We are a consumer brand that sells home appliances and has them made under contract. We need a robot vacuum cleaner with a camera, which cleans floors daily and lets its owner look into the home from a phone.

1. Volume is 100,000 a year. The aim is US$90 ex works, without dock and packing.
2. The body, without bristles, must fit in a 400 mm circle and pass under furniture 95 mm off the floor. Its mass limit is 3.5 kg.
3. It is rated at 14.4 V and 40 W and must run 1.8 h at that power.
4. It must use our existing dock, which gives 20 V at 2 A and sends an infrared beacon. The dock meets two flat plates of 33 x 10 mm that face down, 8.6 mm above the floor, 88 mm between centres and 39 mm ahead of the body's rear edge.
5. It must drive at 0.25 m/s or more on hard floors and short carpet, and cross bevelled door strips 10 mm high.
6. It must stop at stairs, and notice furniture anywhere on its front half at a push of 10 N or less.
7. Suction must be at least 2,500 Pa, and the dirt bin must hold at least 0.5 litre.
8. In room corners it must sweep at least 20 mm beyond its own rim.
9. The camera must show the face of a person 1.6 m tall who stands 2 m away.
10. The owner must be able to empty the bin while the robot stands in its dock against a wall, and to clear hair from the main brush and clean the filter without tools.
11. It must meet IEC 60335-2-2. Plastic housings around the battery must reach UL 94 V-0.

The designer's answer:

**What the brief asks of the machine**

1. **Loads.** At the 3.5 kg limit the robot weighs 34 N, at most 17 N on each drive wheel. With a friction of 0.8 and 70 mm tyres, a wheel slips at 17 x 0.8 x 0.035 = 0.48 N m. I allow 8 N of drag on carpet, which takes 4 x 0.035 = 0.14 N m from each wheel.

2. **Energy.** 40 W for 1.8 h is 72 Wh. Eight 18650 cells, four in series and two abreast, give 14.4 V x 5.2 Ah = 75 Wh. Four cells would last half as long.

**Fitting it all under a sofa**

3. **Camera, no scanner.** The owner's view needs a camera anyway. A spinning laser scanner would add a motor, a turret and cost, so the camera also serves navigation. From a lens 73 mm up, the top of the head at 2 m stands atan(1.527 / 2) = 37 degrees high, so the lens tilts up by 37 degrees. It sits in a recess of the fixed top cover, where its flat cable needn't flex with the lid.

4. **Order from front to rear.** Castor, battery, roller, bin and fan follow each other, with the drive wheels beside the roller. Between castor well and roller vault about 62 mm are left. A flat pack, four cells abreast, would need 76 mm, so the cells are stacked two by two, 38 mm square. Their weight ahead of the axle keeps the castor down. The main board lies above them at 58 mm.

5. **A bin that lifts out.** A drawer at the rear would open into the dock and take the place of the exhaust and the dock sensor. The bin therefore comes up under a lid, which opens 95 degrees and stays ahead of the body's rearmost line. A sprung catch holds the bin on its inlet seal.

**Moving without getting stuck**

6. **Sprung wheels.** Fixed wheels would lose the floor when a sill lifts the body. Each wheel's gear case is a swinging arm with 27 mm of drop. A spring pulls 9.8 N, 46 mm above the pivot, and the axle lies 54 mm behind it, so the tyre is pressed down with 8.3 N, or less as the arm drops. A switch reports a dropped wheel.

7. **Wheel drive.** A brushed 370 motor and four spur stages give 60.2:1. Rated torque is 0.005 x 60.2 x 0.94⁴ = 0.24 N m against the 0.14 needed. At 4,950 rpm the tyre runs at 0.30 m/s.

8. **A current limit for the gears.** Stalled, the motor would give 0.94 N m and load the last nylon pinion with 69 N, or 69 / (4.2 x 0.8 x 0.32) = 64 MPa, too much for damp nylon. The driver limits the current to 0.85 A, which leaves 0.61 N m and 42 MPa, still above the slip torque. Damp PA6 yields at some 45 MPa, so the teeth's fatigue must be worked out, and the limit lowered toward 0.48 N m if they fail. A 688 ball bearing carries the wheel close to its hub.

9. **Bumper.** One shell covers the front half. It moves 4 mm back onto two switches, or swings onto the nearer one. At the trip point the two springs press 2 x 1.6 = 3.2 N.

10. **Stairs.** Six infrared sensors look down. The foremost stand 32 mm ahead of the trailing castor's contact.

**Picking up dirt**

11. **A fixed roller.** A floating head would need a flexible duct and more height; only 4.7 mm remain between housing and vault. The housing is screwed fast, and bristles reaching 1.8 mm below floor level do the following. A 385 motor through 6.3:1 gives 0.052 N m at 1,200 rpm, or 2.2 N at the bristle tips, and 0.13 N m at its limit.

12. **Side brush.** Its axis stands 148 mm from the centre and its tips reach 59 mm further, so they pass the bumper's lower lip, at 183 mm, by 24 mm. A flat 500 motor through 32:1 gives 0.037 N m, or 0.6 N at the tips.

13. **Air.** Dirt passes to the bin through an 80 x 17 mm throat; air leaves through the filter, a duct under the fan, and foam at the rear. Daily use is about 650 h a year, hard on brushes at 26,000 rpm, so the bought blower is brushless. Its 50 mm impeller has a tip speed of 68 m/s.

**What the cost aim decides**

14. **Shared gears and cheap motors.** Wheels, roller and side brush use brushed motors. Their brush life at 650 h a year has to be had from the makers. Their 18 gears come from nine designs instead of 13, which saves four moulds.

**Making**

- Housings: injection moulded, with 0.6 degrees of draft and 4 degrees on shut-off faces. Chassis, bottom cover and top cover are PC-ABS V0; lid and guard are PC-ABS.
- Bumper, fan duct and roller housing: ABS. The bin is clear PC, so its filling shows once the lid is open.
- Gear cases: glass-filled nylon. The three with ball bearings have reamed seats and staked collars.
- Gears: acetal and nylon, so that mating teeth differ.
- Roller: a PVC core with moulded-in TPU blades and stapled tufts.
- Tyres and brush hub: TPE moulded over ABS.
- Seals and pads: die cut. Charging plates: stamped brass, nickel-plated.
- Bought: motors, blower, battery, camera, sensors, filter, bearings, screws.

Top cover and chassis may shrink differently. Two round seats locate the cover, and the other seven screws pass slots that point at them.

**Wiring**

Leads run beside the bin and under the deck, with a loop at each wheel arm. Apart from the two wheels' sockets, which are alike, those that carry more than 3.3 V differ in size, so no plug fits where it does harm. There are no hoses; short rubber ducts lead the air into the bin and away from the fan.

**Assembly and service**

1. Build and grease the gearboxes.
2. Fit castor, infrared boards, fan duct and fan to the chassis.
3. From below, add wheel modules, side brush drive, roller housing and cliff sensors.
4. Fit the main board and plug in the leads.
5. Hang the bumper; drop in the bin; screw on the finished top cover.
6. From below, lay in the battery, plug it in through a hatch and close the bottom cover.
7. Add roller, guard and side brush.

The owner unlatches the guard by hand and tilts the roller out. Each wheel module comes out on three screws, but only once guard, side brush, bottom cover and roller housing are off, since the roller housing's flange reaches under it.

**Check against the brief**

- Volume: suited to moulding. Cost: not costed; parts and labour must be priced against US$90.
- Size: met; 361 mm long, 359 mm wide, 83.7 mm high over the camera rim.
- Mass: met by estimate, about 3 kg; to be weighed.
- Power and running time: 75 / 40 = 1.87 h from a new pack's rated capacity, a margin of only 4 %; to be tested. An aged pack will fall short; that stays open until cells of 3.2 Ah replace those of 2.6, or the buyer says that a new pack counts.
- Dock: places and height of the plates met (88, 39 and 8.6 mm). Each is 33 mm long but 10 mm wide over only 30.6 mm, so its face must grow. The dock's 40 W cover 25 W of charging and 6 W of electronics. Homing to be tested.
- Speed: met, 0.30 m/s. Carpet: to be tested.
- Door strips: to be tested. Ramps lead up to the guard and its wires, but a body lifted by the strip has only the spring force on its tyres, which grip with 13 N at most; the push needed has to be worked out, and may call for stronger springs.
- Stairs: to be tested.
- Bumper: estimated at 5 N head on and 8 N on a flank; to be tested.
- Suction: the blower is rated at 3,000 Pa; leakage to be tested.
- Bin: met, about 0.55 litre of inner volume; how full it gets before dirt blocks the inlet is to be tested.
- Corners: met, 24 mm beyond the bumper's lip. Along a straight wall the tips stop 6 mm short of the body's side.
- Camera: aimed at the face; the picture is to be tested. The recess's rim hides all that lies lower than 10 degrees above the horizontal, so the camera sees no floor; the buyer must be asked if that will do.
- Upkeep: met for bin, main brush and filter. The side brush needs a screwdriver.
- Standards: the battery's housings are V-0; certification to be tested. The top cover over the main board is of the chassis's PC-ABS V0 too, because the board carries the battery's current while nobody is watching, and plain PC-ABS is not V-0. That grade costs more, and flame tests must show whether the PC of the buttons and camera recess, which also stand over the board, will do.
- Stability: about 10 N at the open lid's edge tips the robot. This hazard is still to be removed, by a hinge that gives way sooner.

design.py (build123d, millimetres) builds the pieces and their assembly, and ends with product, the parts list, where each made piece names the folder of its shop programs. Its other words: bodies: what moves as one, the first standing still; joins: how the copies of a body hold; joints: a tree, each at 0 in the pose drawn; stops: copies that meet at the end of a range; couples: gears, screws, belts and cables; followers: pushed along until they touch; rolls: how it runs on the floor; springs: their two ends; cables: drawn only; order: each copy with the way it comes from, and how far; show: about six seconds of the product at work; along: threaded on before the wire is fixed; limbs: a latch, tab or flap that bends as part of its piece; yearly: how many are made in a year; spec: the ratings, loads, sizes and flows of such a product; drives: what moves each axis; tools: tool points with their payload. Part 1 of 5:

FILE: design.py
"""The front is -y, the robot's own left is +x."""
import functools
import math

from build123d import *


# ---- Mouldings and screws
WALL, DRAFT, SHUT_OFF = 2.5, 0.6, 4  # edges on which the mould's halves shut lean by SHUT_OFF degrees
BLEND, THIN_BLEND, ROOT_BLEND = 1.2, 1, 0.6  # inside radii: between full walls, between thinner ones, and at the roots of ribs and bosses
GATE_ROOM, GATE_SINK = 0.8, 0.6  # room over a gate's vestige in its neighbour, or in a dimple of its own piece
BIG_SCREW, BIG_PILOT, BIG_CLEAR, BIG_BOSS = 2.9, 2.3, 3.2, 6.0  # thread-forming screws ST2.9
SMALL_SCREW, SMALL_PILOT, SMALL_CLEAR, SMALL_BOSS = 2.2, 1.8, 2.4, 5.0  # thread-forming screws ST2.2
PILOT_DEPTH, STIFF_PILOT, BIG_STIFF_PILOT = 9.5, 1.9, 2.5  # the wider pilots are for PC, its blends and glass-filled nylon
RUNNING, PRESS = 0.15, 0.08  # play and interference of moulded bores
SIDES = (1, -1)  # left, right

# ---- Body
BASE, BASE_WALL, DECK, TOP = 10, 2.5, 22, 83  # heights of the underside, the chassis deck and the top
FLOOR = DECK + WALL
PLATE_R, GROOVE_R, GROOVE_Z, REAR_R, CHAMFER_Z, SEAM_Z = 160, 165, 79, 177.3, 78, 70
RIM_END, BUMPER_END = 11, 4  # the gaps at both sides lie between these
RECESS_Z = 80.3  # floor under the lid
CEILING = RECESS_Z - WALL
BASE_R, BASE_FRONT_R, BASE_FRONT_Z = 175.5, 165.5, 18.8
BASE_SCREWS = [(0, -41), (58, -114), (-58, -114), (126, 60), (-126, 60), (0, 139)]
BASE_SCREW_Z, BASE_BOSS_Z, SKID_Z = 12.6, 14.4, 8.5
TOWERS, TOWER_Z = [(22, -154), (-22, -154), (159, 26), (-159, 26), (136, 75), (-136, 75), (30, 152)], 68
KEY_TOWERS, BOARD_PASS = [(30, -101), (-30, -101)], 12  # through the main board: they carry and locate the cover between camera and buttons
TOWER_SLOT = (4.6, 3.4)  # in each of the other towers; it points at those two, and takes up unlike shrinkage
TOWERS += KEY_TOWERS
VENTS, VENT_ROWS, VENT_W, VENT_H = [-111, -93, 61, 79], range(44, 66, 4), 15, 2
CABLE_HOLES = {"left": (96, -83), "right": (-78, -77), "rear": (-108, 70)}  # through the deck

# ---- Lid, camera window and buttons
LID_CORNERS, LID_R, LID_GAP = [(0, -58), (50, 32), (-50, 32)], 93, 1
LID_Z = TOP - WALL
HINGE_Y, HINGE_Z, HINGE_X, HINGE_PIN, HINGE_PIN_L = 135, 78.3, 57, 2, 22
# The robot tips over under 10 N at the open lid's edge
NECK_R, NECK_T, NECK_W, NECK_FACE, CLAMP_Z, CLAMP_T = 11.4, 4.2, 15, 1.8, 75.5, 2
LID_OPEN = 95
MAGNETS, MAGNET_D, MAGNET_H, MAGNET_GAP = [(44, -124), (-44, -124)], 6, 2, 2  # 3 N at the lid's edge opens it
SCOOP_Y, SCOOP_R, SCOOP_BACK, SCOOP_Z, SCOOP_SLOPE = -157.5, 50, -143, 77.5, 35  # the finger scoop runs in under the lid's edge
EYE_CORNERS, EYE_CUT_R, EYE_RIM_R, EYE_GLASS_R = [(-16, -77), (16, -77), (0, -49)], 23.5, 20.7, 18
EYE_LEDGE_Z, EYE_COLLAR_Z, EYE_FLOOR_Z, GLASS_T = 81.6, 79.3, 67, 1
GLASS_LAP = 1.5  # the glass lies on the top cover's ledge, under the rim
EYE_SCREWS, EYE_SCREW_Z = [(42, -77), (-42, -77), (30, -52), (-30, -52)], 72
LENS_AT, LENS_TILT, LENS_D, CAMERA_BACK, CAMERA_SCREW_X = (0, -37.2, 73.3), 37, 9.6, 11, 8.5
BUTTON_X, BUTTON_Y, BUTTON_D, BUTTON_TRAVEL, SURROUND_D = 12, -126, 16, 0.25, 20
BUTTON_FLOAT = 0.4  # each button stands on its key, this far short of the surround, so that no tolerance holds the key down
BUTTON_STOP = 0.55  # pressed so far, its flange lands in the top cover and spares the key

# ---- Bumper
BUMPER_R, BUMPER_IN, BUMPER_Z, BUMPER_TRAVEL, BUMPER_WALL = 179.5, 176.3, 21.7, 4, 2.4
LIP_R, LIP_Z, LIP_SPAN = 183, 31, 78  # spans and bearings are degrees from the front, toward +x
BAND_Z, BAND_T, BAND_END, BAND_WINDOWS = (40, SEAM_Z), 1.8, -19, [(-90, -70), (-8, 8)]
STRIP_R, STRIP_Z, STRIP_SCREW_R, STRIP_SCREWS = 170, 18.2, 173.4, [-84, -57, -40, -17, 17, 40, 57, 84]
# A nose peg in a slot guides the bumper, and two side pegs in wide windows stop it forward. A hit on a shoulder or a flank swings it about the far peg
STRIP_TABS, BUMP_STOPS, NOSE_PEG, PEG_AT, PEG_D = [-72, -27, 27, 72], [-48.5, 0, 48.5], (0, -161), (158, -29), 4
SWING_SLIDE = 2.6  # how far the nose gives in a full swing; the flank gives 2.7, and the near switch 3.4 of the 2.55 that trip it
BUMPER_SWING = round(math.degrees(SWING_SLIDE / PEG_AT[0]), 2)
BUMP_SPRING_X, BUMP_SPRING_Y, BUMP_SPRING_Z, BUMP_SPRING_D, BUMP_SPRING_L = 62, -145, 30, 7, 16
BUMP_SWITCH_X, BUMP_SWITCH_Y = 45, -149
SWITCH_PITCH, SWITCH_T, SWITCH_PRESSED, SWITCH_HINGE, SWITCH_PAD = 6.5, 5.8, 6.15, (-5.4, 5.3), 2.8  # 13 x 6 lever microswitch
LEVER_L, LEVER_ANGLE = 12.8, 20  # its tip is free at 9.8 from the holes, trips at 7.6 and is pressed to 6.15

# ---- Gears: module, teeth of the wheel, teeth of the pinion; listed from the output back to the motor
WHEEL_MESHES = [(0.8, 34, 12), (0.7, 36, 12), (0.6, 34, 12), (0.5, 30, 12)]  # 60.2 : 1; a straight first mesh
BRUSH_MESHES = [*WHEEL_MESHES[:2], (0.6, 34, 9)]  # 32.1 : 1
ROLLER_MESHES = [(0.7, 20, 25), (0.7, 25, 12), (0.6, 34, 9)]  # 6.3 : 1
# The teeth, pins and stubs in all four gear cases run in a PAO grease with PTFE, NLGI 2, put in before the cover goes on
SHIFT, BACKLASH = 0.3, 0.16  # both times the module
GEAR_PIN, GEAR_PIN_L, GEAR_ROOM, GEAR_PLAY = 2, 12, 8.8, 0.1
GEAR_GATE_R, GATE_GROOVE = 2.4, (1.4, 0.6)  # each gear's gate mark runs in a groove round its pin, so wide and so deep
CASE_FLOOR, CASE_WALL, CASE_LID, EAR_TOP = 2.5, 1.6, 2.5, GEAR_ROOM + 2
OUTPUT_D, OUTPUT_SQUARE, OUTPUT_SEAT, OUTPUT_END, STUB_D, BEARING_D, BEARING_DEPTH = 8, 5.6, -7.5, -14.5, 7, 16, 4.9
SQUARE_END = OUTPUT_END + GATE_ROOM  # short of the hub's floor, so that the screw clamps the hub on the bearing's inner ring
GEAR_FACES, GEAR_TOP, STUB_TOP, PINION_L, HUB_FLOOR = {3: 3.5, 2: 4.2, 1: 3.5}, 8.5, GEAR_ROOM + 1.4, 4.4, 1.8

# ---- Wheel modules; in an arm, x is the robot's y, y is its z above the axle, and z points outboard
AXLE_Z, TYRE_D, TYRE_W, TYRE_IN, HUB_D, TREAD, BLOCKS = 35, 70, 16, -19.2, 60, 2.2, 18
ARM_X, ARM_ANGLE, ARM_DROP = 135.2, 170, 28
PIVOT, PIVOT_D, PIVOT_L, HORN, HORN_R = (-54, -13), 5, 60, (-68, 33), 3.5
ARM_ROOM, ARM_EARS = [(0, 15.3), (59.5, 11.6)], [(-5, -17.7), (33, -16.2), (33, 16.2), (66, 13.1)]
POCKET_X, POCKET_Y, HOOD_X, HOOD_Y, POCKET_Z, POCKET_WALL = (114.6, 149.2), (-73.5, 39.5), 93.5, -33.8, 61.5, 2
ARCH_R, ARCH_X, ANCHOR_Y, WHEEL_SPRING_D, DROP_SWITCH_X = 37.5, 133.2, 26, 7, 124
MODULE_SCREWS = [(157, 3), (128, 47.5), (86, -63)]

# ---- Castor
CASTOR_Y, CASTOR_WELL, CUP_D, CUP_Z, CUP_RIM_Z, TRAIL, CASTOR_D, CASTOR_W = -124, 48, 45, 7, 16, 9, 24, 21
CASTOR_PIN, CASTOR_PIN_L, STEM_D, STEM_Z, CUP_TOP, SOCKET_TOP = 3, 30, 4, 26.4, 33, 53

# ---- Roller
ROLLER_X, ROLLER_Y, ROLLER_Z, ROLLER_L, CORE_D, CORE_BORE = -5, -5, 22, 180, 25, 14.4
TUFT_PITCH, TUFT_D, TUFT_ROOT, TUFT_TIP, TUFT_SWEEP, BLADE_TIP, BLADE_SWEEP, BLADE_T = 5.1, 2.5, 8.5, 23.8, 45, 22, 5, 2  # the bristles bend 1.8 on a hard floor, and the blades wipe it
BLADE_FOOT, BLADE_ROOT, BLADE_END = 4.6, 9.5, 87  # each blade is moulded into a channel of the core
WIRE_X, WIRE_D, WIRE_Y, WIRE_Z, WIRE_TOP, WIRE_BEND, WIRE_RAMP = 6 * TUFT_PITCH, 1.2, (-26, 15), 6, 17, 1.8, 16  # the front of each wire is a ramp
TROUGH_R, TROUGH_X, BAY_X, BAY_Y, BAY_Z, FLANGE_Z = 24.5, (-97.8, 87.8), (-110.5, 94), (-32, 32), BASE + BASE_WALL + 0.2, DECK - WALL
GUARD_Z, GUARD_T, MOUTH_X, MOUTH_Y = 8.6, 1.8, (-98, 88), (-28, 19)  # the roller's caps dip into the mouth, and run clear of its ends
GUARD_FRAME_X, GUARD_RAMP_Y = (-102.5, 92), 10  # the guard is flush with the bottom; the frame round its mouth stands out toward the rear, as a ramp
CATCH_Z, LEDGE_Z, BARB, LOOP_T, LOOP_GAP, LOOP_W = 17.4, 14, 0.8, 1, 3.5, 16  # the guard's front catches and sprung rear latches
FRONT_CATCHES, LATCHES, GUARD_PADS = [-66, -36, 24, 67], [-57, 57], [(-99, 27.5), (88, 27.5)]
ROLLER_CASE_X, ROLLER_ANGLE, DRIVE_SQUARE, BLOCK_W, BLOCK_X = 98.7, 100, 7, 16, (-107.6, -99.2)
SOCKET_COLLAR = 4.5  # the socket gear's collar ends short of the idler's teeth
STUB_BOSS_D, STUB_BOSS_H = 11, 2  # its stub is so much longer than the slow output gears', and runs in a boss of the cover
DRIVE_FELT, IDLE_FELT = 6.7, 2  # from the core's ends to the felt washers, which seal against the gear case and the bearing block
ROLLER_ROOM, ROLLER_EARS = [(0, 8.3), (15.75, 10.2), (28.7, 11.4), (41.6, 11.5)], [(19, -15), (26, 16), (51.2, -10.6)]
CASE_BOSS_L = 8.5  # two bosses of the housing enter the gear case's first two ears
HOUSING_SCREWS = [(-72, -40), (68, -40), (-107.5, 40), (107.5, 40)]
THROAT_W, THROAT_H, BOOT_WALL, BOOT_FLANGE, DRIVE_BUSH_L = 80, 17, 1.6, (4.2, 1), 4

# ---- Side brush
BRUSH_AT, BRUSH_Z, BRUSH_ANGLE, BRUSH_POSE, BRUSH_HOLE = (-114, -94), 22, -40, 222, 30
BRUSH_ROOM, BRUSH_EARS = [(0, 15.3), (48.1, 11.4)], [(-2, 18.3), (22, -16.6), (27, 16.2)]
BRUSH_SCREWS = [(-20.5, 0), (14, 23), (68, 2)]  # along and across the gear train
BRUSH_HUB_R, BRUSH_ROOT_Z, BRUSH_SOCKET, BRUSH_DISH_R, BRUSH_DISH_Z = 12.5, 9.5, 6, 33, 13.4
BRUSH_ARMS = {"long": (16, 21, 48), "short": (28, 7.5, 24)}  # droop as moulded, and the ends of arm and tuft from the hub's rim; the floor bends the tufts up by 6 and 4 mm
BRISTLE_R = (1.4, 2.2)  # of a tuft, at its root and its tip

# ---- Bin and air way
WELL_X, WELL_Y, SLOPE, TUNNEL_Y, ROOF = 99, (6.8, 94.6), 62, -32.5, 53  # the well's slope is the plane y + z = SLOPE
BIN_X, BIN_Y, BIN_TOP, BIN_WALL, FRAME_BACK, LATCH_W = 98, (7.6, 78), 77.3, 1.8, 94, 36
OUTLET_X, OUTLET_Z, DUCT_Y, DUCT_TOP = (-66, 46), (28.5, 37), 96, 39
SEAL_T, SEAL_GAP, GASKET_T, GASKET_GAP = 3, 2, 1.5, 1  # the foam seals are squeezed by a third
FILTER_Y = (81, 90)
# The bin is gripped between a thumb on its sprung catch in front and the fingers in a cup behind
THUMB_W, THUMB_Y, FINGER_W, FINGER_Y, FINGER_Z = 22, -14, 34, 113, 63.5
CATCH_W, CATCH_LEG, CATCH_T, CATCH_ROOT, CATCH_ROOM, CATCH_BARB = 32, 6, 1.5, 61, 3, 1
BIN_STOPS, FLAP_T, FLAP_LAP, FLAP_TAPE = (-42, 42), 0.1, 2.5, 6
FAN_AT, FAN_TURN, FAN_Z, FAN_R, FAN_H, FAN_INLET = (-30, 131.5), 160, DUCT_TOP + SEAL_GAP, 32, 19, 26
FAN_RPM = 26000  # at full suction
FAN_LUGS, FAN_LUG_Z, FAN_MOUTH = [(21.5, 37), (36, -17), (-36, -14)], 7, (34, 10)
DUCT_SCREWS = [(58, 109), (-79, 108), (-73.5, 137), (8, 145.5)]
FOAM_BEARING, FOAM_R, FOAM_W, FOAM_T, FOAM_TOP = -144, 164, 42, 8, 68

# ---- Electrics
BATTERY_Y, BATTERY_L, BATTERY_W, BATTERY_Z, BATTERY_BAY_X = -69, 134, 38, 13.5, (-68, 77)  # eight 18650 cells
BOARD_Z, BOARD_T = 58, 1.6
BOARD_CORNERS = [(-88, -42), (-88, -112), (-56, -142), (56, -142), (88, -112), (88, -42)]
BOARD_SCREWS = [(83.5, -46), (-83.5, -46), (48, -100), (-48, -100), (30, -137), (-30, -137)]
PROCESSOR_AT, PROCESSOR_W, PROCESSOR_H = (53, -73), 18, 3
# JST plugs: pitch, width beyond the outer pins, depth, how far the body stands off its pins, height with the plug, and amperes a way
PLUGS = {"ZH": (1.5, 3, 3.5, 0.45, 5.6, 1), "PH": (2, 3.9, 4.5, 0.55, 8, 2), "XH": (2.5, 4.9, 5.75, 0.5, 9.8, 3), "VH": (3.96, 3.9, 8.5, 0.55, 16.5, 10)}
# Each socket that carries more than 3.3 V has a size of its own, so that no plug fits where it does harm
SOCKET_KINDS = {"Two-way": ("PH", 2), "Three-way": ("PH", 3), "Four-way": ("PH", 4), "Six-way": ("PH", 6), "Speaker": ("ZH", 2),
                "Roller": ("XH", 2), "Charge": ("XH", 3), "Fan": ("XH", 4), "Wheel": ("XH", 6), "Battery": ("VH", 3)}
SOCKETS = {  # top entry: kind, place and turn on the main board
    "Left wheel": ("Wheel", 82, -61, 90), "Left drop": ("Three-way", 73, -47, 0), "Roller": ("Roller", 47, -47, 0), "Left cliff": ("Four-way", 82, -84, 90), "Left bumper": ("Three-way", 45, -135, 0),
    "Right wheel": ("Wheel", -82, -61, 90), "Right drop": ("Three-way", -73, -47, 0), "Side brush": ("Two-way", -82, -110, 90), "Right cliff": ("Four-way", -82, -84, 90),
    "Right bumper": ("Three-way", -45, -135, 0), "Front infrared": ("Six-way", 0, -137, 0), "Wall infrared": ("Six-way", -60, -47, 0), "Rear infrared": ("Six-way", -44, -47, 0),
    "Fan": ("Fan", -69, -55, 0), "Rear cliff": ("Four-way", -55, -55, 0), "Floor sensor": ("Four-way", -43, -55, 0), "Charge": ("Charge", -61, -63.5, 0), "Speaker": ("Speaker", -50, -63.5, 0)}
FLAT_SOCKET_AT, ANTENNA_SOCKET = (0, -46), (72, -73)
BATTERY_SOCKET, PLUG_HATCH = (81, -105), ((63, 102), (-121, -93))  # it hangs under the board, over a hatch in the deck that leaves room for two fingers
PLATE_SOCKET, PLATE_SOCKET_AT = (22, 7, 5.8), (-10, 118)  # in line, so that the bottom cover can be unplugged
ANTENNA, ANTENNA_BEARING, ANTENNA_R, ANTENNA_Z = (34, 10, 0.3), 49, 156, 60  # on a wall of the chassis, clear of motors and copper
ANTENNA_WAY = [(82, ANTENNA_SOCKET[1]), (88, -78), (103, -78)]  # its lead passes in front of the left wheel's housing
EYES = [(0, 161, 50), (-80, 163.6, 50), (180, 164, 32)]  # infrared boards: bearing, radius, height
EYE_BOARD, EYE_BOARD_HOLE, EYE_SOCKET = (32, 16), (11, 4.5), (0, 4.9)
EYE_CELLS = [(-11.3, 7), (-3.6, 6), (3.6, 6), (11.3, 7)]
HOOD_WALL, HOOD_BACK, HOOD_H, HOOD_EAR = 1.2, -1.6, 9.8, 1.4
CLIFFS = [(side * a, r, -side, z) for a, r, z in ((17, 154, DECK), (63, 160, DECK), (130, 167, DECK + 4)) for side in SIDES]  # bearing, radius, side of the lug, seat
CLIFF_L, CLIFF_W, CLIFF_H, CLIFF_LUG = 22, 9, 6.5, 14.5
PLATE_X, PLATE_Y, PLATE_L, PLATE_W, PLATE_T, PLATE_Z, TAB_W = 44, 138.5, 33, 10, 0.4, 9, 4
OVAL_AT, OVAL_L, OVAL_W, OVAL_DEPTH = (87.5, 109), 45, 25, 6
LOOP_Z, LANE_Z, UNDER_Z = 74.8, 57, 17.5  # leads over the main board, beside the bin's well and under the deck
SPEAKER_BEARING, SPEAKER_R, SPEAKER_Z, SPEAKER_D = 142, 168, 52, 28


# ---- Outlines: each is a function of how far it is grown
def turned(x, y, angle):
    c, s = math.cos(math.radians(angle)), math.sin(math.radians(angle))
    return x * c - y * s, x * s + y * c


def bearing(angle, r):
    """The point r from the centre, so many degrees from the front toward +x."""
    return turned(0, -r, angle)


def closed(corners):
    """A wire from corners given as (start, middle, end) of their arcs; a sharp corner has no middle."""
    edges = []
    for (a, middle, b), (following, _, _) in zip(corners, corners[1:] + corners[:1]):
        edges += [Edge.make_three_point_arc(a, middle, b)] if middle else []
        edges += [Edge.make_line(b, following)] if (b - following).length > 1e-6 else []
    return Wire(edges)


def polygon(*points, r=0):
    """Corners (x, y) or (x, y, radius)."""
    if sum(a[0] * b[1] - a[1] * b[0] for a, b in zip(points, points[1:] + points[:1])) < 0:
        points = points[::-1]

    def outline(grow=0):
        corners = []
        for a, b, c in zip(points[-1:] + points, points, points[1:] + points[:1]):
            u, v = (Vector(*b[:2]) - Vector(*a[:2])).normalized(), (Vector(*c[:2]) - Vector(*b[:2])).normalized()
            out, way = Vector(u.Y + v.Y, -u.X - v.X) / (1 + u.dot(v)), math.copysign(1, u.cross(v).Z)
            at, radius = Vector(*b[:2]) + out * grow, b[2] if len(b) > 2 else r
            radius = max(radius + way * grow, 0.2) if radius else 0
            leg, centre = radius * abs(u.cross(v).Z) / (1 + u.dot(v)), at - out * way * radius
            corners.append((at - u * leg, centre + out.normalized() * way * radius if radius else None, at + v * leg))
        return closed(corners)
    return outline


def belt(*circles):
    """What a belt encloses that runs anticlockwise round circles (x, y, radius)."""
    normals = [math.atan2(b[1] - a[1], b[0] - a[0]) - math.acos((a[2] - b[2]) / math.dist(a[:2], b[:2])) for a, b in zip(circles, circles[1:] + circles[:1])]

    def outline(grow=0):
        return closed([tuple(Vector(x + (r + grow) * math.cos(t), y + (r + grow) * math.sin(t)) for t in (a, a + (b - a) % math.tau / 2, b))
                       for (x, y, r), a, b in zip(circles, normals[-1:] + normals, normals)])
    return outline


def disc(d, at=(0, 0)):
    return lambda grow=0: Wire.make_circle(d / 2 + grow, Plane((*at, 0)))


def rect(xs, ys, r=0):
    return polygon((xs[0], ys[0]), (xs[1], ys[0]), (xs[1], ys[1]), (xs[0], ys[1]), r=r)


def centred(w, h, at=(0, 0), r=0):
    return rect((at[0] - w / 2, at[0] + w / 2), (at[1] - h / 2, at[1] + h / 2), r)


def link(a, b, d):
    return belt((*a, d / 2), (*b, d / 2))


def triangle(corners, r):
    return belt(*[(*c, r) for c in corners])


def facing(angle):
    """The floor plane, turned so that its -y points along a bearing."""
    return Plane.XY.rotated((0, 0, angle))


# ---- Features
ALONG_Y = Plane(origin=(0, 0, 0), x_dir=(0, 0, 1), z_dir=(0, 1, 0))  # its x is the robot's z, its y the robot's x


def prism(outline, z0, z1, grow=0, draft=DRAFT, on=Plane.XY, crown=0):
    """The outline at z0, run to z1 and narrowing by the draft; a negative draft widens it. Crown is the radius of its edge at z1."""
    if crown:
        solid = prism(outline, z0, z1, grow, draft, on)
        return solid.fillet(crown, solid.edges().group_by(Axis(on.origin, on.z_dir * (z1 - z0)))[-1])
    start = on.offset(z0).from_local_coords(outline(grow))
    if not draft:
        return Solid.extrude(Face(start), on.z_dir * (z1 - z0))
    return Solid.make_loft([start, on.offset(z1).from_local_coords(outline(grow - abs(z1 - z0) * math.tan(math.radians(draft))))], ruled=True)


def ring(profile, span=None):
    """A profile of (radius, height) revolved about z, all round or between two bearings."""
    first, last = span or (180, 540)
    return Solid.revolve(Face(Plane.XZ.from_local_coords(polygon(*profile)())), last - first, Axis.Z).rotate(Axis.Z, first - 90)


def ahead_of(y):
    return prism(rect((-200, 200), (-200, y)), 0, TOP + 1, draft=0)


def pad(outlines, *args, mode=Mode.ADD, **words):
    """Adds one prism, or one for each outline of a list, to the part being built."""
    add([prism(o, *args, **words) for o in (outlines if isinstance(outlines, list) else [outlines])], mode=mode)


def pocket(outlines, *args, **words):
    pad(outlines, *args, mode=Mode.SUBTRACT, **words)


def holes(d, places, z0, z1, on=Plane.XY, lead=0, draft=0):
    """Cored holes; lead is a lead-in chamfer at z0."""
    pocket([disc(d, p) for p in places], z0, z1, draft=draft, on=on)
    if lead:
        pocket([disc(d + 2 * lead, p) for p in places], z0, z0 + math.copysign(lead, z1 - z0), draft=45, on=on)


def seat(d, at, mouth, floor):
    """For a bearing or a bush: a drafted lead-in, then a straight land of 2.9 mm."""
    land = floor + math.copysign(2.9, mouth - floor)
    holes(d, [at], land, floor)
    holes(d, [at], land, mouth, draft=-6)


def bosses(d, places, z0, z1, on=Plane.XY):
    """Round bosses from their root z0 to their end z1, where they are d across."""
    pad([disc(d, p) for p in places], z1, z0, draft=-DRAFT, on=on)


def blend(radius, where):
    """Rounds the sharp inside corners of the part being built; where picks them by their middles."""
    first, corners = {}, []
    for face in faces():
        for edge in face.edges():
            other, at = first.setdefault(edge, face), edge @ 0.5
            if other is not face and where(at) and other.normal_at(at).cross(face.normal_at(at)).dot(edge % 0.5) > 0.3:
                corners.append(edge)
    fillet(corners, radius)


def level(*heights):
    return lambda at: any(abs(at.Z - z) < 0.01 for z in heights)


def lean(height):
    return height * math.tan(math.radians(SHUT_OFF))


def both_sides(*places):
    return [(side * x, y) for side in SIDES for x, y in places]


def mirrored(part, about):
    with BuildPart() as other:
        add(part.mirror(about))
    return other.part


# ---- Gears and gear cases
def teeth(module, count, shift):
    """Involute teeth of 20 degrees, the first on +x."""
    pitch, pressure = module * count / 2, math.radians(20)
    base, tip, root = pitch * math.cos(pressure), pitch + module * (1 + shift), pitch - module * (1.25 - shift)

    def half(r):
        roll = math.acos(min(base / r, 1))
        return (math.pi / 2 + 2 * shift * math.tan(pressure) - BACKLASH / 2) / count + math.tan(pressure) - pressure - math.tan(roll) + roll

    start = max(base, root + 0.1)
    flank = [(r, half(r)) for r in (start, (start + tip) / 2, tip)]
    edges = []
    for k in range(count):
        at = lambda r, a: Vector(r * math.cos(a + k * math.tau / count), r * math.sin(a + k * math.tau / count))
        foot = flank[0][1]
        edges += [Edge.make_line(at(root, -foot), at(start, -foot)), Edge.make_three_point_arc(*[at(r, -a) for r, a in flank]),
                  Edge.make_three_point_arc(at(tip, -flank[2][1]), at(tip, 0), at(*flank[2])), Edge.make_three_point_arc(*[at(r, a) for r, a in flank[::-1]]),
                  Edge.make_line(at(start, foot), at(root, foot)), Edge.make_three_point_arc(at(root, foot), at(root, math.pi / count), at(root, math.tau / count - foot))]
    return lambda grow=0: Wire(edges)


def train(meshes, angle, turn=0):
    """Each axis of a straight gear train, from the output to the motor: its place, and the turn at which its teeth mesh."""
    axes, run = [((0, 0), turn)], 0
    for module, wheel, pinion in meshes:
        run += module * (wheel + pinion) / 2
        axes.append((turned(run, 0, angle), angle + 180 + ((angle - axes[-1][1]) * wheel + 180) / pinion))
    return axes


WHEEL_TRAIN, BRUSH_TRAIN, ROLLER_TRAIN = train(WHEEL_MESHES, ARM_ANGLE), train(BRUSH_MESHES, BRUSH_ANGLE), train(ROLLER_MESHES, ROLLER_ANGLE)
GEAR_L = GEAR_ROOM - 2 * GEAR_PLAY


def toothed_wheel(module, count, z0, z1, hub):
    """A wheel whose web is cored from both sides."""
    pad(teeth(module, count, -SHIFT), z0, z1, draft=0)
    rim, depth = module * (count / 2 - 1.25 - SHIFT) - 1.6, (z1 - z0 - 2) / 2
    if rim > hub + 1.2:
        add([ring([(hub, z), (rim, z), (rim - 0.2, z + d, ROOT_BLEND), (hub + 0.2, z + d, ROOT_BLEND)]) for z, d in ((z0, depth), (z1, -depth))], mode=Mode.SUBTRACT)


def compound_gear(stage):
    face = GEAR_FACES[stage]
    (module, count, _), (small_module, _, small) = WHEEL_MESHES[stage], WHEEL_MESHES[stage - 1]
    with BuildPart() as gear:
        toothed_wheel(module, count, 0.2, 0.2 + face, small_module * (small / 2 + 1.6))
        pocket(disc(small_module * (small + 3.2) + 0.4), 0.2, face - 1.8, draft=0)
        bosses(4.6, [(0, 0)], face - 1.8, 0)
        pad(teeth(small_module, small, SHIFT), 0.2 + face, GEAR_L, draft=0)
        holes(GEAR_PIN + RUNNING, [(0, 0)], 0, GEAR_L, lead=0.3)
    return gear.part


def make_first_gear():
    return compound_gear(3)


def make_second_gear():
    return compound_gear(2)


def make_third_gear():
    return compound_gear(1)


def pinion(mesh, shaft):
    with BuildPart() as gear:
        pad(teeth(mesh[0], mesh[2], SHIFT), 0, PINION_L, draft=0)
        holes(shaft - PRESS, [(0, 0)], 0, PINION_L, lead=0.2)  # pressed on the shaft's knurl
    return gear.part


def make_wheel_pinion():
    return pinion(WHEEL_MESHES[-1], 2)


def make_brush_pinion():
    return pinion(BRUSH_MESHES[-1], 2)


def make_roller_pinion():
    return pinion(ROLLER_MESHES[-1], 2.3)


def make_output_gear():
    """Last gear and shaft of a wheel or of the side brush."""
    with BuildPart() as gear:
        toothed_wheel(*WHEEL_MESHES[0][:2], 4.3, GEAR_TOP, 4.9)
        bosses(9.4, [(0, 0)], 4.3, -CASE_FLOOR)
        pad(disc(OUTPUT_D), -CASE_FLOOR, OUTPUT_SEAT, draft=0)  # bearing seat
        pad(centred(OUTPUT_SQUARE, OUTPUT_SQUARE, r=0.6), OUTPUT_SEAT, SQUARE_END)
        pad(disc(9), GEAR_TOP, GEAR_ROOM - GEAR_PLAY, draft=0)
        pad(disc(STUB_D), GEAR_TOP, STUB_TOP, draft=0)
        pocket(disc(4.6), STUB_TOP, -5, draft=1)
        holes(BIG_PILOT, [(0, 0)], SQUARE_END, -5, lead=0.3)
    return gear.part


def make_idler_gear():
    with BuildPart() as gear:
        toothed_wheel(*ROLLER_MESHES[1][:2], 4.8, GEAR_L - 0.2, 3.3)
        bosses(4, [(0, 0)], 4.8, 0)
        pad(disc(6.2), GEAR_L - 0.2, GEAR_L, draft=0)
        holes(GEAR_PIN + RUNNING, [(0, 0)], 0, GEAR_L, lead=0.3)
    return gear.part


def make_socket_gear():
    """Drives the roller by its square socket."""
    with BuildPart() as gear:
        pad(teeth(*ROLLER_MESHES[0][:2], SHIFT), SOCKET_COLLAR, GEAR_TOP, draft=0)
        bosses(13, [(0, 0)], SOCKET_COLLAR, GEAR_PLAY)
        pad(disc(12 - RUNNING), GEAR_PLAY, -5, draft=0)  # journal
        pad(disc(9), GEAR_TOP, GEAR_ROOM - GEAR_PLAY, draft=0)
        pad(disc(STUB_D), GEAR_TOP, STUB_TOP + STUB_BOSS_H, draft=0)
        pocket(centred(DRIVE_SQUARE + 0.35, DRIVE_SQUARE + 0.35, r=0.4), -5, -1.4, draft=0)  # the play lets the roller tilt in
        pocket(centred(DRIVE_SQUARE + 0.35, DRIVE_SQUARE + 0.35, r=0.4), -1.4, 6.3, draft=2)
        pocket(centred(DRIVE_SQUARE + 1.05, DRIVE_SQUARE + 1.05, r=0.8), -5, -4.6, draft=40)
        holes(4, [(0, 0)], STUB_TOP + STUB_BOSS_H, 8.2)
    return gear.part


def room(stations, angle):
    """The inside of a gear case: radii at distances along its train."""
    circles = [(*turned(s, 0, angle), r) for s, r in stations]
    return belt(*circles, *circles[-2:0:-1])


def spots(places, angle):
    return [turned(*p, angle) for p in places]


def gate_grooves(axes, z, way):
    half, depth = GATE_GROOVE[0] / 2, way * GATE_GROOVE[1]
    with Locations(*[p for p, _ in axes[1:-1]]):
        add(ring([(GEAR_GATE_R - half, z), (GEAR_GATE_R + half, z), (GEAR_GATE_R + half - 0.05, z + depth), (GEAR_GATE_R - half + 0.05, z + depth)]), mode=Mode.SUBTRACT)


def gear_case(inside, ears, axes):
    pad([disc(SMALL_BOSS + 0.4, p) for p in ears], -CASE_FLOOR, 0, draft=0)
    pad(inside, -CASE_FLOOR, 0, grow=CASE_WALL, draft=0)
    pad(inside, 0, GEAR_ROOM, grow=CASE_WALL)
    pad([disc(SMALL_BOSS + 0.4, p) for p in ears], 0, GEAR_ROOM)
    pocket(inside, GEAR_ROOM, 0, grow=0.1, crown=ROOT_BLEND)
    holes(STIFF_PILOT + 0.05, ears, GEAR_ROOM, -CASE_FLOOR, lead=0.3, draft=DRAFT)
    holes(GEAR_PIN + 0.04, [p for p, _ in axes[1:-1]], 0, (GEAR_ROOM - GEAR_PIN_L) / 2, lead=0.2)  # the pins lie shut in between case and cover
    gate_grooves(axes, 0, -1)


def gear_cover(inside, ears, axes, stub_top=STUB_TOP):
    top = GEAR_ROOM + CASE_LID
    pad(inside, GEAR_ROOM, top, grow=CASE_WALL, draft=0)
    pad([disc(SMALL_BOSS + 0.4, p) for p in ears], GEAR_ROOM, top, draft=0)
    holes(SMALL_BOSS + 0.8, ears, EAR_TOP, top)
    holes(SMALL_CLEAR, ears, GEAR_ROOM, top)
    holes(GEAR_PIN + 0.05, [p for p, _ in axes[1:-1]], GEAR_ROOM, (GEAR_ROOM + GEAR_PIN_L) / 2 + 0.05, lead=0.3)
    holes(STUB_D + RUNNING, [(0, 0)], GEAR_ROOM, stub_top + RUNNING, lead=0.3)
    gate_grooves(axes, GEAR_ROOM, 1)


def bearing_boss(staked, reamed):
    """Holds a 688 bearing in a seat reamed to 16 H7, against a shoulder; its collar is hot-staked over the outer ring."""
    bosses(19.6, [(0, 0)], -CASE_FLOOR, OUTPUT_SEAT)
    blend(THIN_BLEND, lambda at: math.hypot(at.X, at.Y) < 10)
    holes(BEARING_D if reamed else BEARING_D - 0.2, [(0, 0)], OUTPUT_SEAT, OUTPUT_SEAT + BEARING_DEPTH, draft=0 if reamed else DRAFT)
    holes(BEARING_D - (0.2 if reamed else 0.32), [(0, 0)], OUTPUT_SEAT + BEARING_DEPTH, -1.5, draft=59)  # the shoulder has a drill's point, and meets the ring's chamfer
    holes(13.6, [(0, 0)], -CASE_FLOOR, 0, draft=3)
    bore, high = (7.2, 0.85) if staked else (8.2, 1.6)
    add(ring([(bore, OUTPUT_SEAT), (9.2, OUTPUT_SEAT), (9.2, OUTPUT_SEAT - high), (bore, OUTPUT_SEAT - high)]))


# Motors: can, length, boss, shaft, shaft length, spacing of the two M2.5 holes
WHEEL_MOTOR, ROLLER_MOTOR, BRUSH_MOTOR = (24.4, 30.8, 6.4, 2, 8, 17), (27.7, 37.8, 10, 2.3, 10, 16), (32, 19.5, 6.4, 2, 8, 17)


def motor_screws(motor, axes, angle):
    (x, y), _ = axes[-1]
    return [(x + dx, y + dy) for dx, dy in spots([(0, side * motor[5] / 2) for side in SIDES], angle)]


def motor_seat(motor, axes, angle, z0, z1):
    holes(motor[2] + 0.1, [axes[-1][0]], z0, z1, lead=0.3)
    holes(2.8, motor_screws(motor, axes, angle), z0, z1)


# ---- Wheel modules
def swung(point, angle):
    """Where a point of the arm lies, as the robot's (y, z), when the arm has dropped by the angle."""
    y, z = turned(point[0] - PIVOT[0], point[1] - PIVOT[1], -angle)
    return y + PIVOT[0], z + PIVOT[1] + AXLE_Z


ARM_INSIDE, ARM_EAR_SPOTS = room(ARM_ROOM, ARM_ANGLE), spots(ARM_EARS, ARM_ANGLE)
HORN_PLATE = belt((*WHEEL_TRAIN[-1][0], 4.5), (*HORN, HORN_R))
PIVOT_YZ, SPRING_YZ, DROPPED_YZ = swung(PIVOT, 0), swung(HORN, 0), swung(HORN, ARM_DROP)
PIVOT_ENDS, PIVOT_BUSH_L = (HOOD_X + 0.4 - ARM_X, POCKET_X[1] - 0.4 - ARM_X), 5
SPRING_X, HOOK_D, FINGER_D = ARM_X + GEAR_ROOM / 2, 4, 3.6
POCKET_TOP, DROP_STOP_Y = POCKET_Z + POCKET_WALL, DROPPED_YZ[0] + HORN_R
DROP_SWITCH_Y = DROPPED_YZ[0] + FINGER_D / 2 + SWITCH_PRESSED
WHEEL_SPRING_L = ANCHOR_Y - SPRING_YZ[0] - HOOK_D
POCKET = polygon((HOOD_X, POCKET_Y[0]), (POCKET_X[1], POCKET_Y[0]), (POCKET_X[1], POCKET_Y[1]), (POCKET_X[0], POCKET_Y[1]), (POCKET_X[0], HOOD_Y, 3.5), (HOOD_X, HOOD_Y), r=2)


@functools.cache
def make_left_arm(staked=True, reamed=True):
    with BuildPart() as arm:
        pad([HORN_PLATE, belt((*PIVOT, 5.1), (PIVOT[0] + 2, PIVOT[1] + 14, 9))], -CASE_FLOOR, 0, draft=0)
        gear_case(ARM_INSIDE, ARM_EAR_SPOTS, WHEEL_TRAIN)
        pad(disc(10.2, PIVOT), -CASE_FLOOR, PIVOT_ENDS[0])
        pad(disc(10.2, PIVOT), 0, PIVOT_ENDS[1])
        pad(disc(HOOK_D, HORN), GEAR_ROOM / 2, 0, draft=-DRAFT)  # the spring's hook lies round this peg
        pad(disc(HOOK_D, HORN), GEAR_ROOM / 2, GEAR_ROOM)
        pad(disc(FINGER_D + 0.2, HORN), -CASE_FLOOR, DROP_SWITCH_X - 8 - ARM_X)  # works the drop switch
        bearing_boss(staked, reamed)
        seat(7 - PRESS / 2, PIVOT, PIVOT_ENDS[1], PIVOT_ENDS[1] - PIVOT_BUSH_L)  # 5 x 7 x 5 bush, shut in by the housing's wall
        holes(PIVOT_D + 0.2, [PIVOT], PIVOT_ENDS[0] + 3, PIVOT_ENDS[1] - 1, draft=-DRAFT)
        holes(PIVOT_D + 0.2, [PIVOT], PIVOT_ENDS[0], PIVOT_ENDS[0] + 3)
        motor_seat(WHEEL_MOTOR, WHEEL_TRAIN, ARM_ANGLE, -CASE_FLOOR, 0)
    return arm.part


def make_right_arm(staked=True, reamed=True):
    return mirrored(make_left_arm(staked, reamed), Plane.XY)


@functools.cache
def make_left_arm_cover():
    with BuildPart() as cover:
        pad(HORN_PLATE, GEAR_ROOM, GEAR_ROOM + CASE_LID, grow=-0.1, draft=0)  # keeps the hook on its peg
        gear_cover(ARM_INSIDE, ARM_EAR_SPOTS, WHEEL_TRAIN)
    return cover.part


def make_right_arm_cover():
    return mirrored(make_left_arm_cover(), Plane.XY)


def arch(grow):
    """The mudguard over the tyre."""
    vault = prism(disc(2 * ARCH_R, (0, AXLE_Z)), 100, 150, grow, 0, Plane.YZ) & prism(rect((POCKET_X[0] + 0.7, ARCH_X), (-45, 45)), POCKET_Z - 1, 80, grow)
    return vault.fillet(THIN_BLEND + grow, [edge for edge in vault.edges() if edge.center().Z > POCKET_Z])


def switch_pins(x, y, z):
    """A shouldered pin and a screw boss for the two holes of a microswitch."""
    screw, pin = ((x + side * math.copysign(SWITCH_PITCH / 2, x), y) for side in SIDES)  # the screw is outboard
    pad([disc(3.8, p) for p in (screw, pin)], z, z + SWITCH_PAD, draft=0)
    pad(disc(1.9, pin), z + SWITCH_PAD, z + SWITCH_PAD + 4.5)
    holes(1.5, [screw], z + SWITCH_PAD, z - WALL - 0.1, draft=DRAFT)


PIVOT_LUGS = [(HOOD_X - POCKET_WALL, HOOD_X), (POCKET_X[1], POCKET_X[1] + POCKET_WALL)]
HORN_WINDOW = rect((DROP_SWITCH_X - 9, POCKET_X[1] - 1.5), (POCKET_Y[0] + 0.8, DROP_STOP_Y))
CABLE_WINDOW = rect((HOOD_X + 0.8, HOOD_X + 7), (-64, -39), 2)  # the motor's harness swings in it
ANCHOR_WINDOW = rect((SPRING_X - 3, SPRING_X + 3), (ANCHOR_Y - 3, ANCHOR_Y + 3))


@functools.cache
def make_left_wheel_housing():
    with BuildPart() as housing:
        pad(POCKET, DECK, POCKET_TOP, grow=POCKET_WALL)
        add(arch(POCKET_WALL))
        blend(THIN_BLEND, lambda at: at.X > ARCH_X)
        pocket(POCKET, DECK, POCKET_Z, crown=THIN_BLEND)
        add(arch(0), mode=Mode.SUBTRACT)
        pad(rect((ARCH_X + 0.4, POCKET_X[1] + 0.5), (1.1, 3.3)), POCKET_Z, AXLE_Z + ARM_ROOM[0][1] + CASE_WALL)  # upper stop
        blend(ROOT_BLEND, lambda at: at.X > ARCH_X + 1 and at.Z < POCKET_Z + 0.1)
        pad(rect((ARM_X - CASE_FLOOR - 0.3, ARM_X + 0.3), (DROP_STOP_Y - 0.05, DROP_STOP_Y + 11)), POCKET_TOP, DROPPED_YZ[1] + 2)  # lower stop
        pocket([HORN_WINDOW, ANCHOR_WINDOW, CABLE_WINDOW], POCKET_Z - 0.5, POCKET_TOP, draft=0)
        pad([centred(2, 8, (SPRING_X + side * 4.1, ANCHOR_Y)) for side in SIDES], POCKET_TOP, SPRING_YZ[1] + 3)
        pad(disc(HOOK_D, (ANCHOR_Y, SPRING_YZ[1])), SPRING_X - 4, SPRING_X + 4, draft=0, on=Plane.YZ)  # the spring's anchor
        switch_pins(DROP_SWITCH_X, DROP_SWITCH_Y, POCKET_TOP)
        for x0, x1 in PIVOT_LUGS:
            pad(rect((x0, x1), (PIVOT_YZ[0] - 5.2, PIVOT_YZ[0] + 5.2)), DECK, PIVOT_YZ[1] - 5)
        (ax, ay), (bx, by), (cx, cy) = MODULE_SCREWS
        pad([polygon((POCKET_X[1], ay - 6), (ax + 4, ay - 4, 3), (ax + 4, ay + 4, 3), (POCKET_X[1], ay + 6)),
             polygon((bx - 6, POCKET_Y[1]), (bx + 6, POCKET_Y[1]), (bx + 4, by + 4, 3), (bx - 4, by + 4, 3)),
             polygon((HOOD_X, cy + 3.8), (cx - 4, cy + 3.8, 3), (cx - 4, cy - 4, 3), (HOOD_X, cy - 6))], DECK - WALL, DECK, draft=0)
        holes(BIG_CLEAR, MODULE_SCREWS, DECK - WALL, DECK)
        holes(PIVOT_D - PRESS, [PIVOT_YZ], POCKET_X[1] + POCKET_WALL, HOOD_X - 3, on=Plane.YZ, lead=0.4)  # the deck's edge covers both ends of the pin
    return housing.part


def make_right_wheel_housing():
    return mirrored(make_left_wheel_housing(), Plane.YZ)


def square_socket():
    """The output gear's square carries the torque; the screw only keeps the hub on, and is locked by the thread that it forms."""
    pocket(centred(OUTPUT_SQUARE + 0.1, OUTPUT_SQUARE + 0.1, r=0.5), OUTPUT_SEAT, OUTPUT_END)
    pocket(centred(OUTPUT_SQUARE + 0.9, OUTPUT_SQUARE + 0.9, r=0.9), OUTPUT_SEAT, OUTPUT_SEAT - 0.4, draft=45)
    holes(BIG_CLEAR, [(0, 0)], OUTPUT_END, OUTPUT_END - HUB_FLOOR)
    holes(6.4, [(0, 0)], OUTPUT_END - HUB_FLOOR, TYRE_IN - 1)


def hub_rim():
    return ring([(0, TYRE_IN), (HUB_D / 2, TYRE_IN), (HUB_D / 2, TYRE_IN + 2), (HUB_D / 2 - 0.2, TYRE_IN + TYRE_W), (0, TYRE_IN + TYRE_W)])


def make_wheel_hub():
    with BuildPart() as hub:
        add(hub_rim())
        pocket(disc(HUB_D - 4.4), TYRE_IN + 2, TYRE_IN + TYRE_W, draft=-DRAFT)
        bosses(10.2, [(0, 0)], TYRE_IN + 2, OUTPUT_SEAT)
        with PolarLocations(0, 6):
            pad(rect((4.5, HUB_D / 2 - 1.5), (-0.7, 0.7)), TYRE_IN + 2, OUTPUT_SEAT - 2)
        blend(ROOT_BLEND, lambda at: at.Z < OUTPUT_SEAT - 3)
        square_socket()
    return hub.part


def make_tyre():
    r, step, middle = TYRE_D / 2, 360 / BLOCKS, TYRE_IN + TYRE_W / 2
    with BuildPart() as tyre:
        add(ring([(HUB_D / 2 - 1, TYRE_IN), (r - TREAD - 0.2, TYRE_IN), (r - TREAD, middle), (r - TREAD - 0.2, TYRE_IN + TYRE_W), (HUB_D / 2 - 1, TYRE_IN + TYRE_W)]))
        for edge, turn in ((TYRE_IN, 0), (TYRE_IN + TYRE_W, step / 2)):  # two staggered rows of blocks
            with PolarLocations(0, BLOCKS, turn):
                add(ring([(r - TREAD - 1, middle), (r, middle), (r - 0.15, edge, 1), (r - TREAD - 1, edge)], (-0.29 * step, 0.29 * step)))
        add(hub_rim(), mode=Mode.SUBTRACT)
    return tyre.part


def coil(outer, wire, length):
    with BuildPart() as spring:
        add(ring([(outer / 2 - wire, 0), (outer / 2, 0), (outer / 2, length), (outer / 2 - wire, length)]))
    return spring.part


WHEEL_SPRING_WIRE, BUMP_SPRING_WIRE = 0.65, 0.45


def make_wheel_spring():
    return coil(WHEEL_SPRING_D, WHEEL_SPRING_WIRE, WHEEL_SPRING_L)


def make_bumper_spring():
    return coil(BUMP_SPRING_D, BUMP_SPRING_WIRE, BUMP_SPRING_L)


# ---- Castor
CASTOR_POCKET, CASTOR_ROOF = rect((-CASTOR_W / 2 - 0.8, CASTOR_W / 2 + 0.8), (TRAIL - CASTOR_D / 2 - 1.2, CUP_D), 4), CASTOR_D + 1.2
JAW_T, JAW_SLIT, JAW_TOP, JAW_BARB = 1.4, 1.1, 17.5, 0.25
JAW_X, JAW_W = (CASTOR_W / 2 + 0.8, CASTOR_PIN_L / 2 - 0.3), CASTOR_PIN / 2 + JAW_T


def cup_dome(inset=0):
    return ring([(0, CUP_Z + inset), (14 - 0.4 * inset, CUP_Z + inset, 12 - inset), (CUP_D / 2 - inset, CUP_RIM_Z + 0.35 * inset), (CUP_D / 2 - inset, CUP_RIM_Z + 1.5 + inset), (0, CUP_RIM_Z + 1.5 + inset)])


def jaw_rooms(grow=0):
    return [rect(sorted((side * (JAW_X[0] - 0.5), side * (JAW_X[1] + JAW_SLIT + grow))), (TRAIL - JAW_W - JAW_SLIT - grow, TRAIL + JAW_W + JAW_SLIT + grow)) for side in SIDES]


def make_castor_cup():
    """A dome whose rim lies inside the well, so that sills pass under it. The axle snaps in from below between two pairs of jaws, and is prised out for cleaning."""
    axle, r = CASTOR_D / 2, CASTOR_PIN / 2
    with BuildPart() as cup:
        add(cup_dome() - cup_dome(2))
        pad([CASTOR_POCKET], CUP_Z, CASTOR_ROOF + 2, grow=1.8)
        pad(jaw_rooms(1.4), CUP_Z, JAW_TOP + 1.8)
        bosses(9, [(0, 0)], CASTOR_ROOF, CUP_TOP - 0.6)
        bosses(6.6, [(0, 0)], CUP_TOP - 0.6, CUP_TOP)  # thrust face
        blend(ROOT_BLEND, lambda at: at.Z > CUP_RIM_Z + 1.5 and at.Z < CUP_TOP - 1)
        pocket(CASTOR_POCKET, CUP_Z, CASTOR_ROOF, crown=THIN_BLEND)
        pocket(jaw_rooms(), CUP_Z, JAW_TOP)
        for side in SIDES:
            pad(rect(sorted(side * x for x in JAW_X), (TRAIL - JAW_W, TRAIL + JAW_W)), JAW_TOP, axle - 2.8)
        mouth = [(r + 0.3, axle - 3), (r - JAW_BARB, axle - 1.9), (r - JAW_BARB, axle - 0.5)]
        pocket([disc(CASTOR_PIN + 0.02, (TRAIL, axle)), polygon(*[(TRAIL + w, z) for w, z in mouth], *[(TRAIL - w, z) for w, z in mouth[::-1]])], -JAW_X[1] - 0.1, JAW_X[1] + 0.1, draft=0, on=Plane.YZ)
        add(cup_dome() + prism(disc(CUP_D), CUP_RIM_Z + 1.5, CUP_TOP + 1, draft=SHUT_OFF), mode=Mode.INTERSECT)
        holes(STEM_D - PRESS, [(0, 0)], CASTOR_ROOF, CUP_TOP)
        holes(7.2, [(0, 0)], CASTOR_ROOF, STEM_Z)
    return cup.part


def make_castor_roller():
    r, w = CASTOR_D / 2, CASTOR_W / 2
    with BuildPart() as roller:
        with BuildSketch(Plane.XZ):
            with BuildLine():
                ThreePointArc((r - 2.5, -w), (r, 0), (r - 2.5, w))
                Polyline((r - 2.5, w), (CASTOR_PIN / 2 + 0.2, w), (CASTOR_PIN / 2 + 0.1, 0), (CASTOR_PIN / 2 + 0.2, -w), (r - 2.5, -w))
            make_face()
        revolve(axis=Axis.Z)
        add([ring([(3.4, side * w), (r - 3.7, side * w), (r - 3.9, side), (3.6, side)]) for side in SIDES], mode=Mode.SUBTRACT)
    return roller.part


STEM_L, STEM_GROOVE = SOCKET_TOP + 2.6 - STEM_Z, (SOCKET_TOP + 0.2 - STEM_Z, SOCKET_TOP + 0.85 - STEM_Z)

STEM_PROFILE = [(0, -1.2), (3.2, -1.2), (3.5, -0.9), (3.5, 0), (STEM_D / 2, 0), (STEM_D / 2, STEM_L - 0.4), (STEM_D / 2 - 0.4, STEM_L), (0, STEM_L)]


def make_castor_stem():
    with BuildPart() as stem:
        add(ring(STEM_PROFILE))
        add(ring([(1.6, STEM_GROOVE[0]), (3, STEM_GROOVE[0]), (3, STEM_GROOVE[1]), (1.6, STEM_GROOVE[1])]), mode=Mode.SUBTRACT)  # for a DIN 6799 clip 3.2
    return stem.part


# ---- Roller; its pieces lie along x about their own origin
TUFTS = [(k * TUFT_PITCH, row + TUFT_SWEEP * (abs(k) / 8.5 - 1)) for row in (-90, 90) for k in range(-17, 18) if abs(k) != 6]  # x, and the turn about x from upright
CHEVRON, BLADE_CHANNEL = (polygon(*[(x, y + way * t / 2) for way in (1, -1) for x, y in [(-end, -BLADE_SWEEP), (0, BLADE_SWEEP), (end, -BLADE_SWEEP)][::way]])
                          for t, end in ((BLADE_T, BLADE_END), (BLADE_FOOT, BLADE_END + 1.3)))
CAP_PLUG, KEY_W = 6, 3


def sleeve(r0, r1):
    return ring([(r0, -ROLLER_L / 2), (r1, -ROLLER_L / 2), (r1, ROLLER_L / 2), (r0, ROLLER_L / 2)]).rotate(Axis.Y, 90)


def core_bore(side):
    """Half of the bore: a straight seat for the cap, then drafted to the middle."""
    profile = [(0, 0), (CORE_BORE / 2 - 0.8, 0), (CORE_BORE / 2, ROLLER_L / 2 - CAP_PLUG), (CORE_BORE / 2, ROLLER_L / 2), (0, ROLLER_L / 2)]
    return ring(profile).rotate(Axis.Y, 90 * side)


def blade_channel():
    return prism(BLADE_CHANNEL, CORE_D / 2 + 1, 0, draft=1)


def make_roller_core(drilled=True):
    """Its wall is thick enough for blind holes, in which the tufts are stapled."""
    with BuildPart() as core:
        add(sleeve(0, CORE_D / 2))
        add([core_bore(side) for side in SIDES], mode=Mode.SUBTRACT)
        channel = blade_channel() & sleeve(BLADE_ROOT, CORE_D)
        add([channel, channel.rotate(Axis.X, 180)], mode=Mode.SUBTRACT)
        pocket([centred(4, CORE_D + 2, (side * ROLLER_L / 2, 0)) for side in SIDES], -KEY_W / 2, KEY_W / 2, draft=0)  # keyways
        if drilled:
            hole = ring([(0, TUFT_ROOT - 0.75), (TUFT_D / 2, TUFT_ROOT), (TUFT_D / 2, CORE_D), (0, CORE_D)])
            add([hole.moved(Location((x, 0, 0), (turn, 0, 0))) for x, turn in TUFTS], mode=Mode.SUBTRACT)
    return core.part


def make_roller_tuft():
    """Folded round its staple, which wedges it in the hole."""
    return revolved([(0, TUFT_ROOT), (TUFT_D / 2 + 0.02, TUFT_ROOT), (TUFT_D / 2 + 0.02, CORE_D / 2 + 0.2), (2.4, TUFT_TIP - 0.2), (0, TUFT_TIP)])


def make_roller_blade():
    with BuildPart() as blade:
        add(prism(CHEVRON, BLADE_ROOT - 2, BLADE_TIP + 1, 0.15) & sleeve(BLADE_ROOT + 1, BLADE_TIP))
        add(blade_channel() & sleeve(BLADE_ROOT, CORE_D / 2 - 0.7))  # its foot lies a little under the core's face
        pocket([centred(6, 30, (side * WIRE_X, 0)) for side in SIDES], CORE_D / 2 + 1, 25, draft=-1)  # the guard's wires pass here
    return blade.part


def roller_cap():
    """Plug, keys and flange; z points out of the core. The keys carry the torque, and the bearings at both ends keep the caps in."""
    pad(disc(CORE_BORE + 0.1), -CAP_PLUG + 0.5, 0, draft=0)
    pad(disc(CORE_BORE + 0.1), -CAP_PLUG + 0.5, -CAP_PLUG, draft=40)
    pad(centred(KEY_W - 0.2, CORE_D - 0.6), -1.8, 0, draft=0)
    pad(disc(CORE_D + 2), 0, 2, draft=0)
    pocket(disc(CORE_BORE - 3.6), -CAP_PLUG, 0, crown=THIN_BLEND)


def make_drive_cap():
    with BuildPart() as cap:
        roller_cap()
        bosses(13, [(0, 0)], 2, DRIVE_FELT)  # backs the felt washer
        pad(disc(FELT[0] + 0.3), DRIVE_FELT, 8.2, draft=0)  # its seat
        blend(ROOT_BLEND, level(2, DRIVE_FELT))
        pad(centred(DRIVE_SQUARE, DRIVE_SQUARE, r=0.4), 8.2, 12.1)  # the driving flats
        pad(centred(DRIVE_SQUARE, DRIVE_SQUARE, r=0.4), 12.1, 13.5, grow=-0.05, draft=20)
        pocket(disc(8.4), 0, DRIVE_FELT - 2.2, draft=2, crown=THIN_BLEND)
        pocket(disc(5.6), 0, 6.5, draft=2, crown=THIN_BLEND)
        pocket(disc(3), 6.5, 11.5, draft=2, crown=THIN_BLEND)
    return cap.part


def make_idle_cap():
    with BuildPart() as cap:
        roller_cap()
        pad(disc(FELT[0] + 0.3), IDLE_FELT, 4, draft=0)  # seat of the felt washer
        blend(ROOT_BLEND, level(IDLE_FELT))
        pad(disc(6 - RUNNING), 4, 10.2, draft=0)  # journal
        pad(disc(6 - RUNNING), 10.2, 10.7, draft=40)
        pocket(disc(2.8), 0, 9, draft=1, crown=THIN_BLEND)
    return cap.part


def make_bearing_block():
    with BuildPart() as block:
        pad(centred(BLOCK_W, BLOCK_W, r=5.5), 0, BLOCK_X[1] - BLOCK_X[0])
        holes(10 - PRESS, [(0, 0)], 0, 6, lead=0.4)  # 6 x 10 x 6 bush, shut in by the roller's end
        holes(7, [(0, 0)], 6, 6.8)
        holes(4, [(0, 0)], BLOCK_X[1] - BLOCK_X[0], BLOCK_X[1] - BLOCK_X[0] - GATE_SINK, draft=30)
    return block.part


def washer(bore, outside, thick):
    with BuildPart() as part:
        Cylinder(outside / 2, thick, align=(Align.CENTER, Align.CENTER, Align.MIN))
        Hole(bore / 2)
    return part.part


FELT = (9.9, 15.5, 2)


def make_felt_washer():
    return washer(*FELT)


ROLLER_INSIDE, ROLLER_EAR_SPOTS = room(ROLLER_ROOM, ROLLER_ANGLE), spots(ROLLER_EARS, ROLLER_ANGLE)
ROLLER_AXIS, END_PLATE = (ROLLER_Y, ROLLER_Z), (BAY_X[1] + 0.2, ROLLER_CASE_X - CASE_FLOOR)
CASE_SCREWS = [(ROLLER_Y + y, ROLLER_Z + z) for y, z in ROLLER_EAR_SPOTS[:2]]
ROLLER_MOTOR_YZ = (ROLLER_Y + ROLLER_TRAIN[-1][0][0], ROLLER_Z + ROLLER_TRAIN[-1][0][1])
THROAT = Plane(origin=(ROLLER_X, ROLLER_Y, ROLLER_Z), x_dir=(1, 0, 0), z_dir=(0, 1, 1))  # its z points from the roller into the bin
SLOPE_OUT = (SLOPE - ROLLER_Y - ROLLER_Z) / math.sqrt(2)
BAY = rect(BAY_X, BAY_Y, 1)
CATCH_WINDOWS = [(centred(10, 3, (x, BAY_Y[0] - 1.45)), CATCH_Z) for x in FRONT_CATCHES] + [(centred(LOOP_W + 2, 3, (x, BAY_Y[1] + 1.45)), LEDGE_Z) for x in LATCHES]
BLOCK_POCKET = rect((BLOCK_X[0] - 0.3, TROUGH_X[0] + 1), (ROLLER_Y - BLOCK_W / 2 - 0.2, ROLLER_Y + BLOCK_W / 2 + 0.2))


def barrel(r, xs, grow=0, ends=0):
    """A half-round vault over the roller's axis, with drafted ends that may be rounded."""
    profile = polygon((ROLLER_Y - r - grow - 0.3, FLANGE_Z), (ROLLER_Y + r + grow + 0.3, FLANGE_Z), (ROLLER_Y + r + grow, ROLLER_Z + r + grow, r + grow - 0.2), (ROLLER_Y - r - grow, ROLLER_Z + r + grow, r + grow - 0.2))
    vault = prism(profile, xs[0] - 5, xs[1] + 5, draft=0, on=Plane.YZ) & prism(rect(xs, (-50, 50)), FLANGE_Z, 60, grow)
    return vault.fillet(ends, [edge for edge in vault.edges() if edge.bounding_box().size.X < 1 and edge.center().Z > FLANGE_Z + 1]) if ends else vault
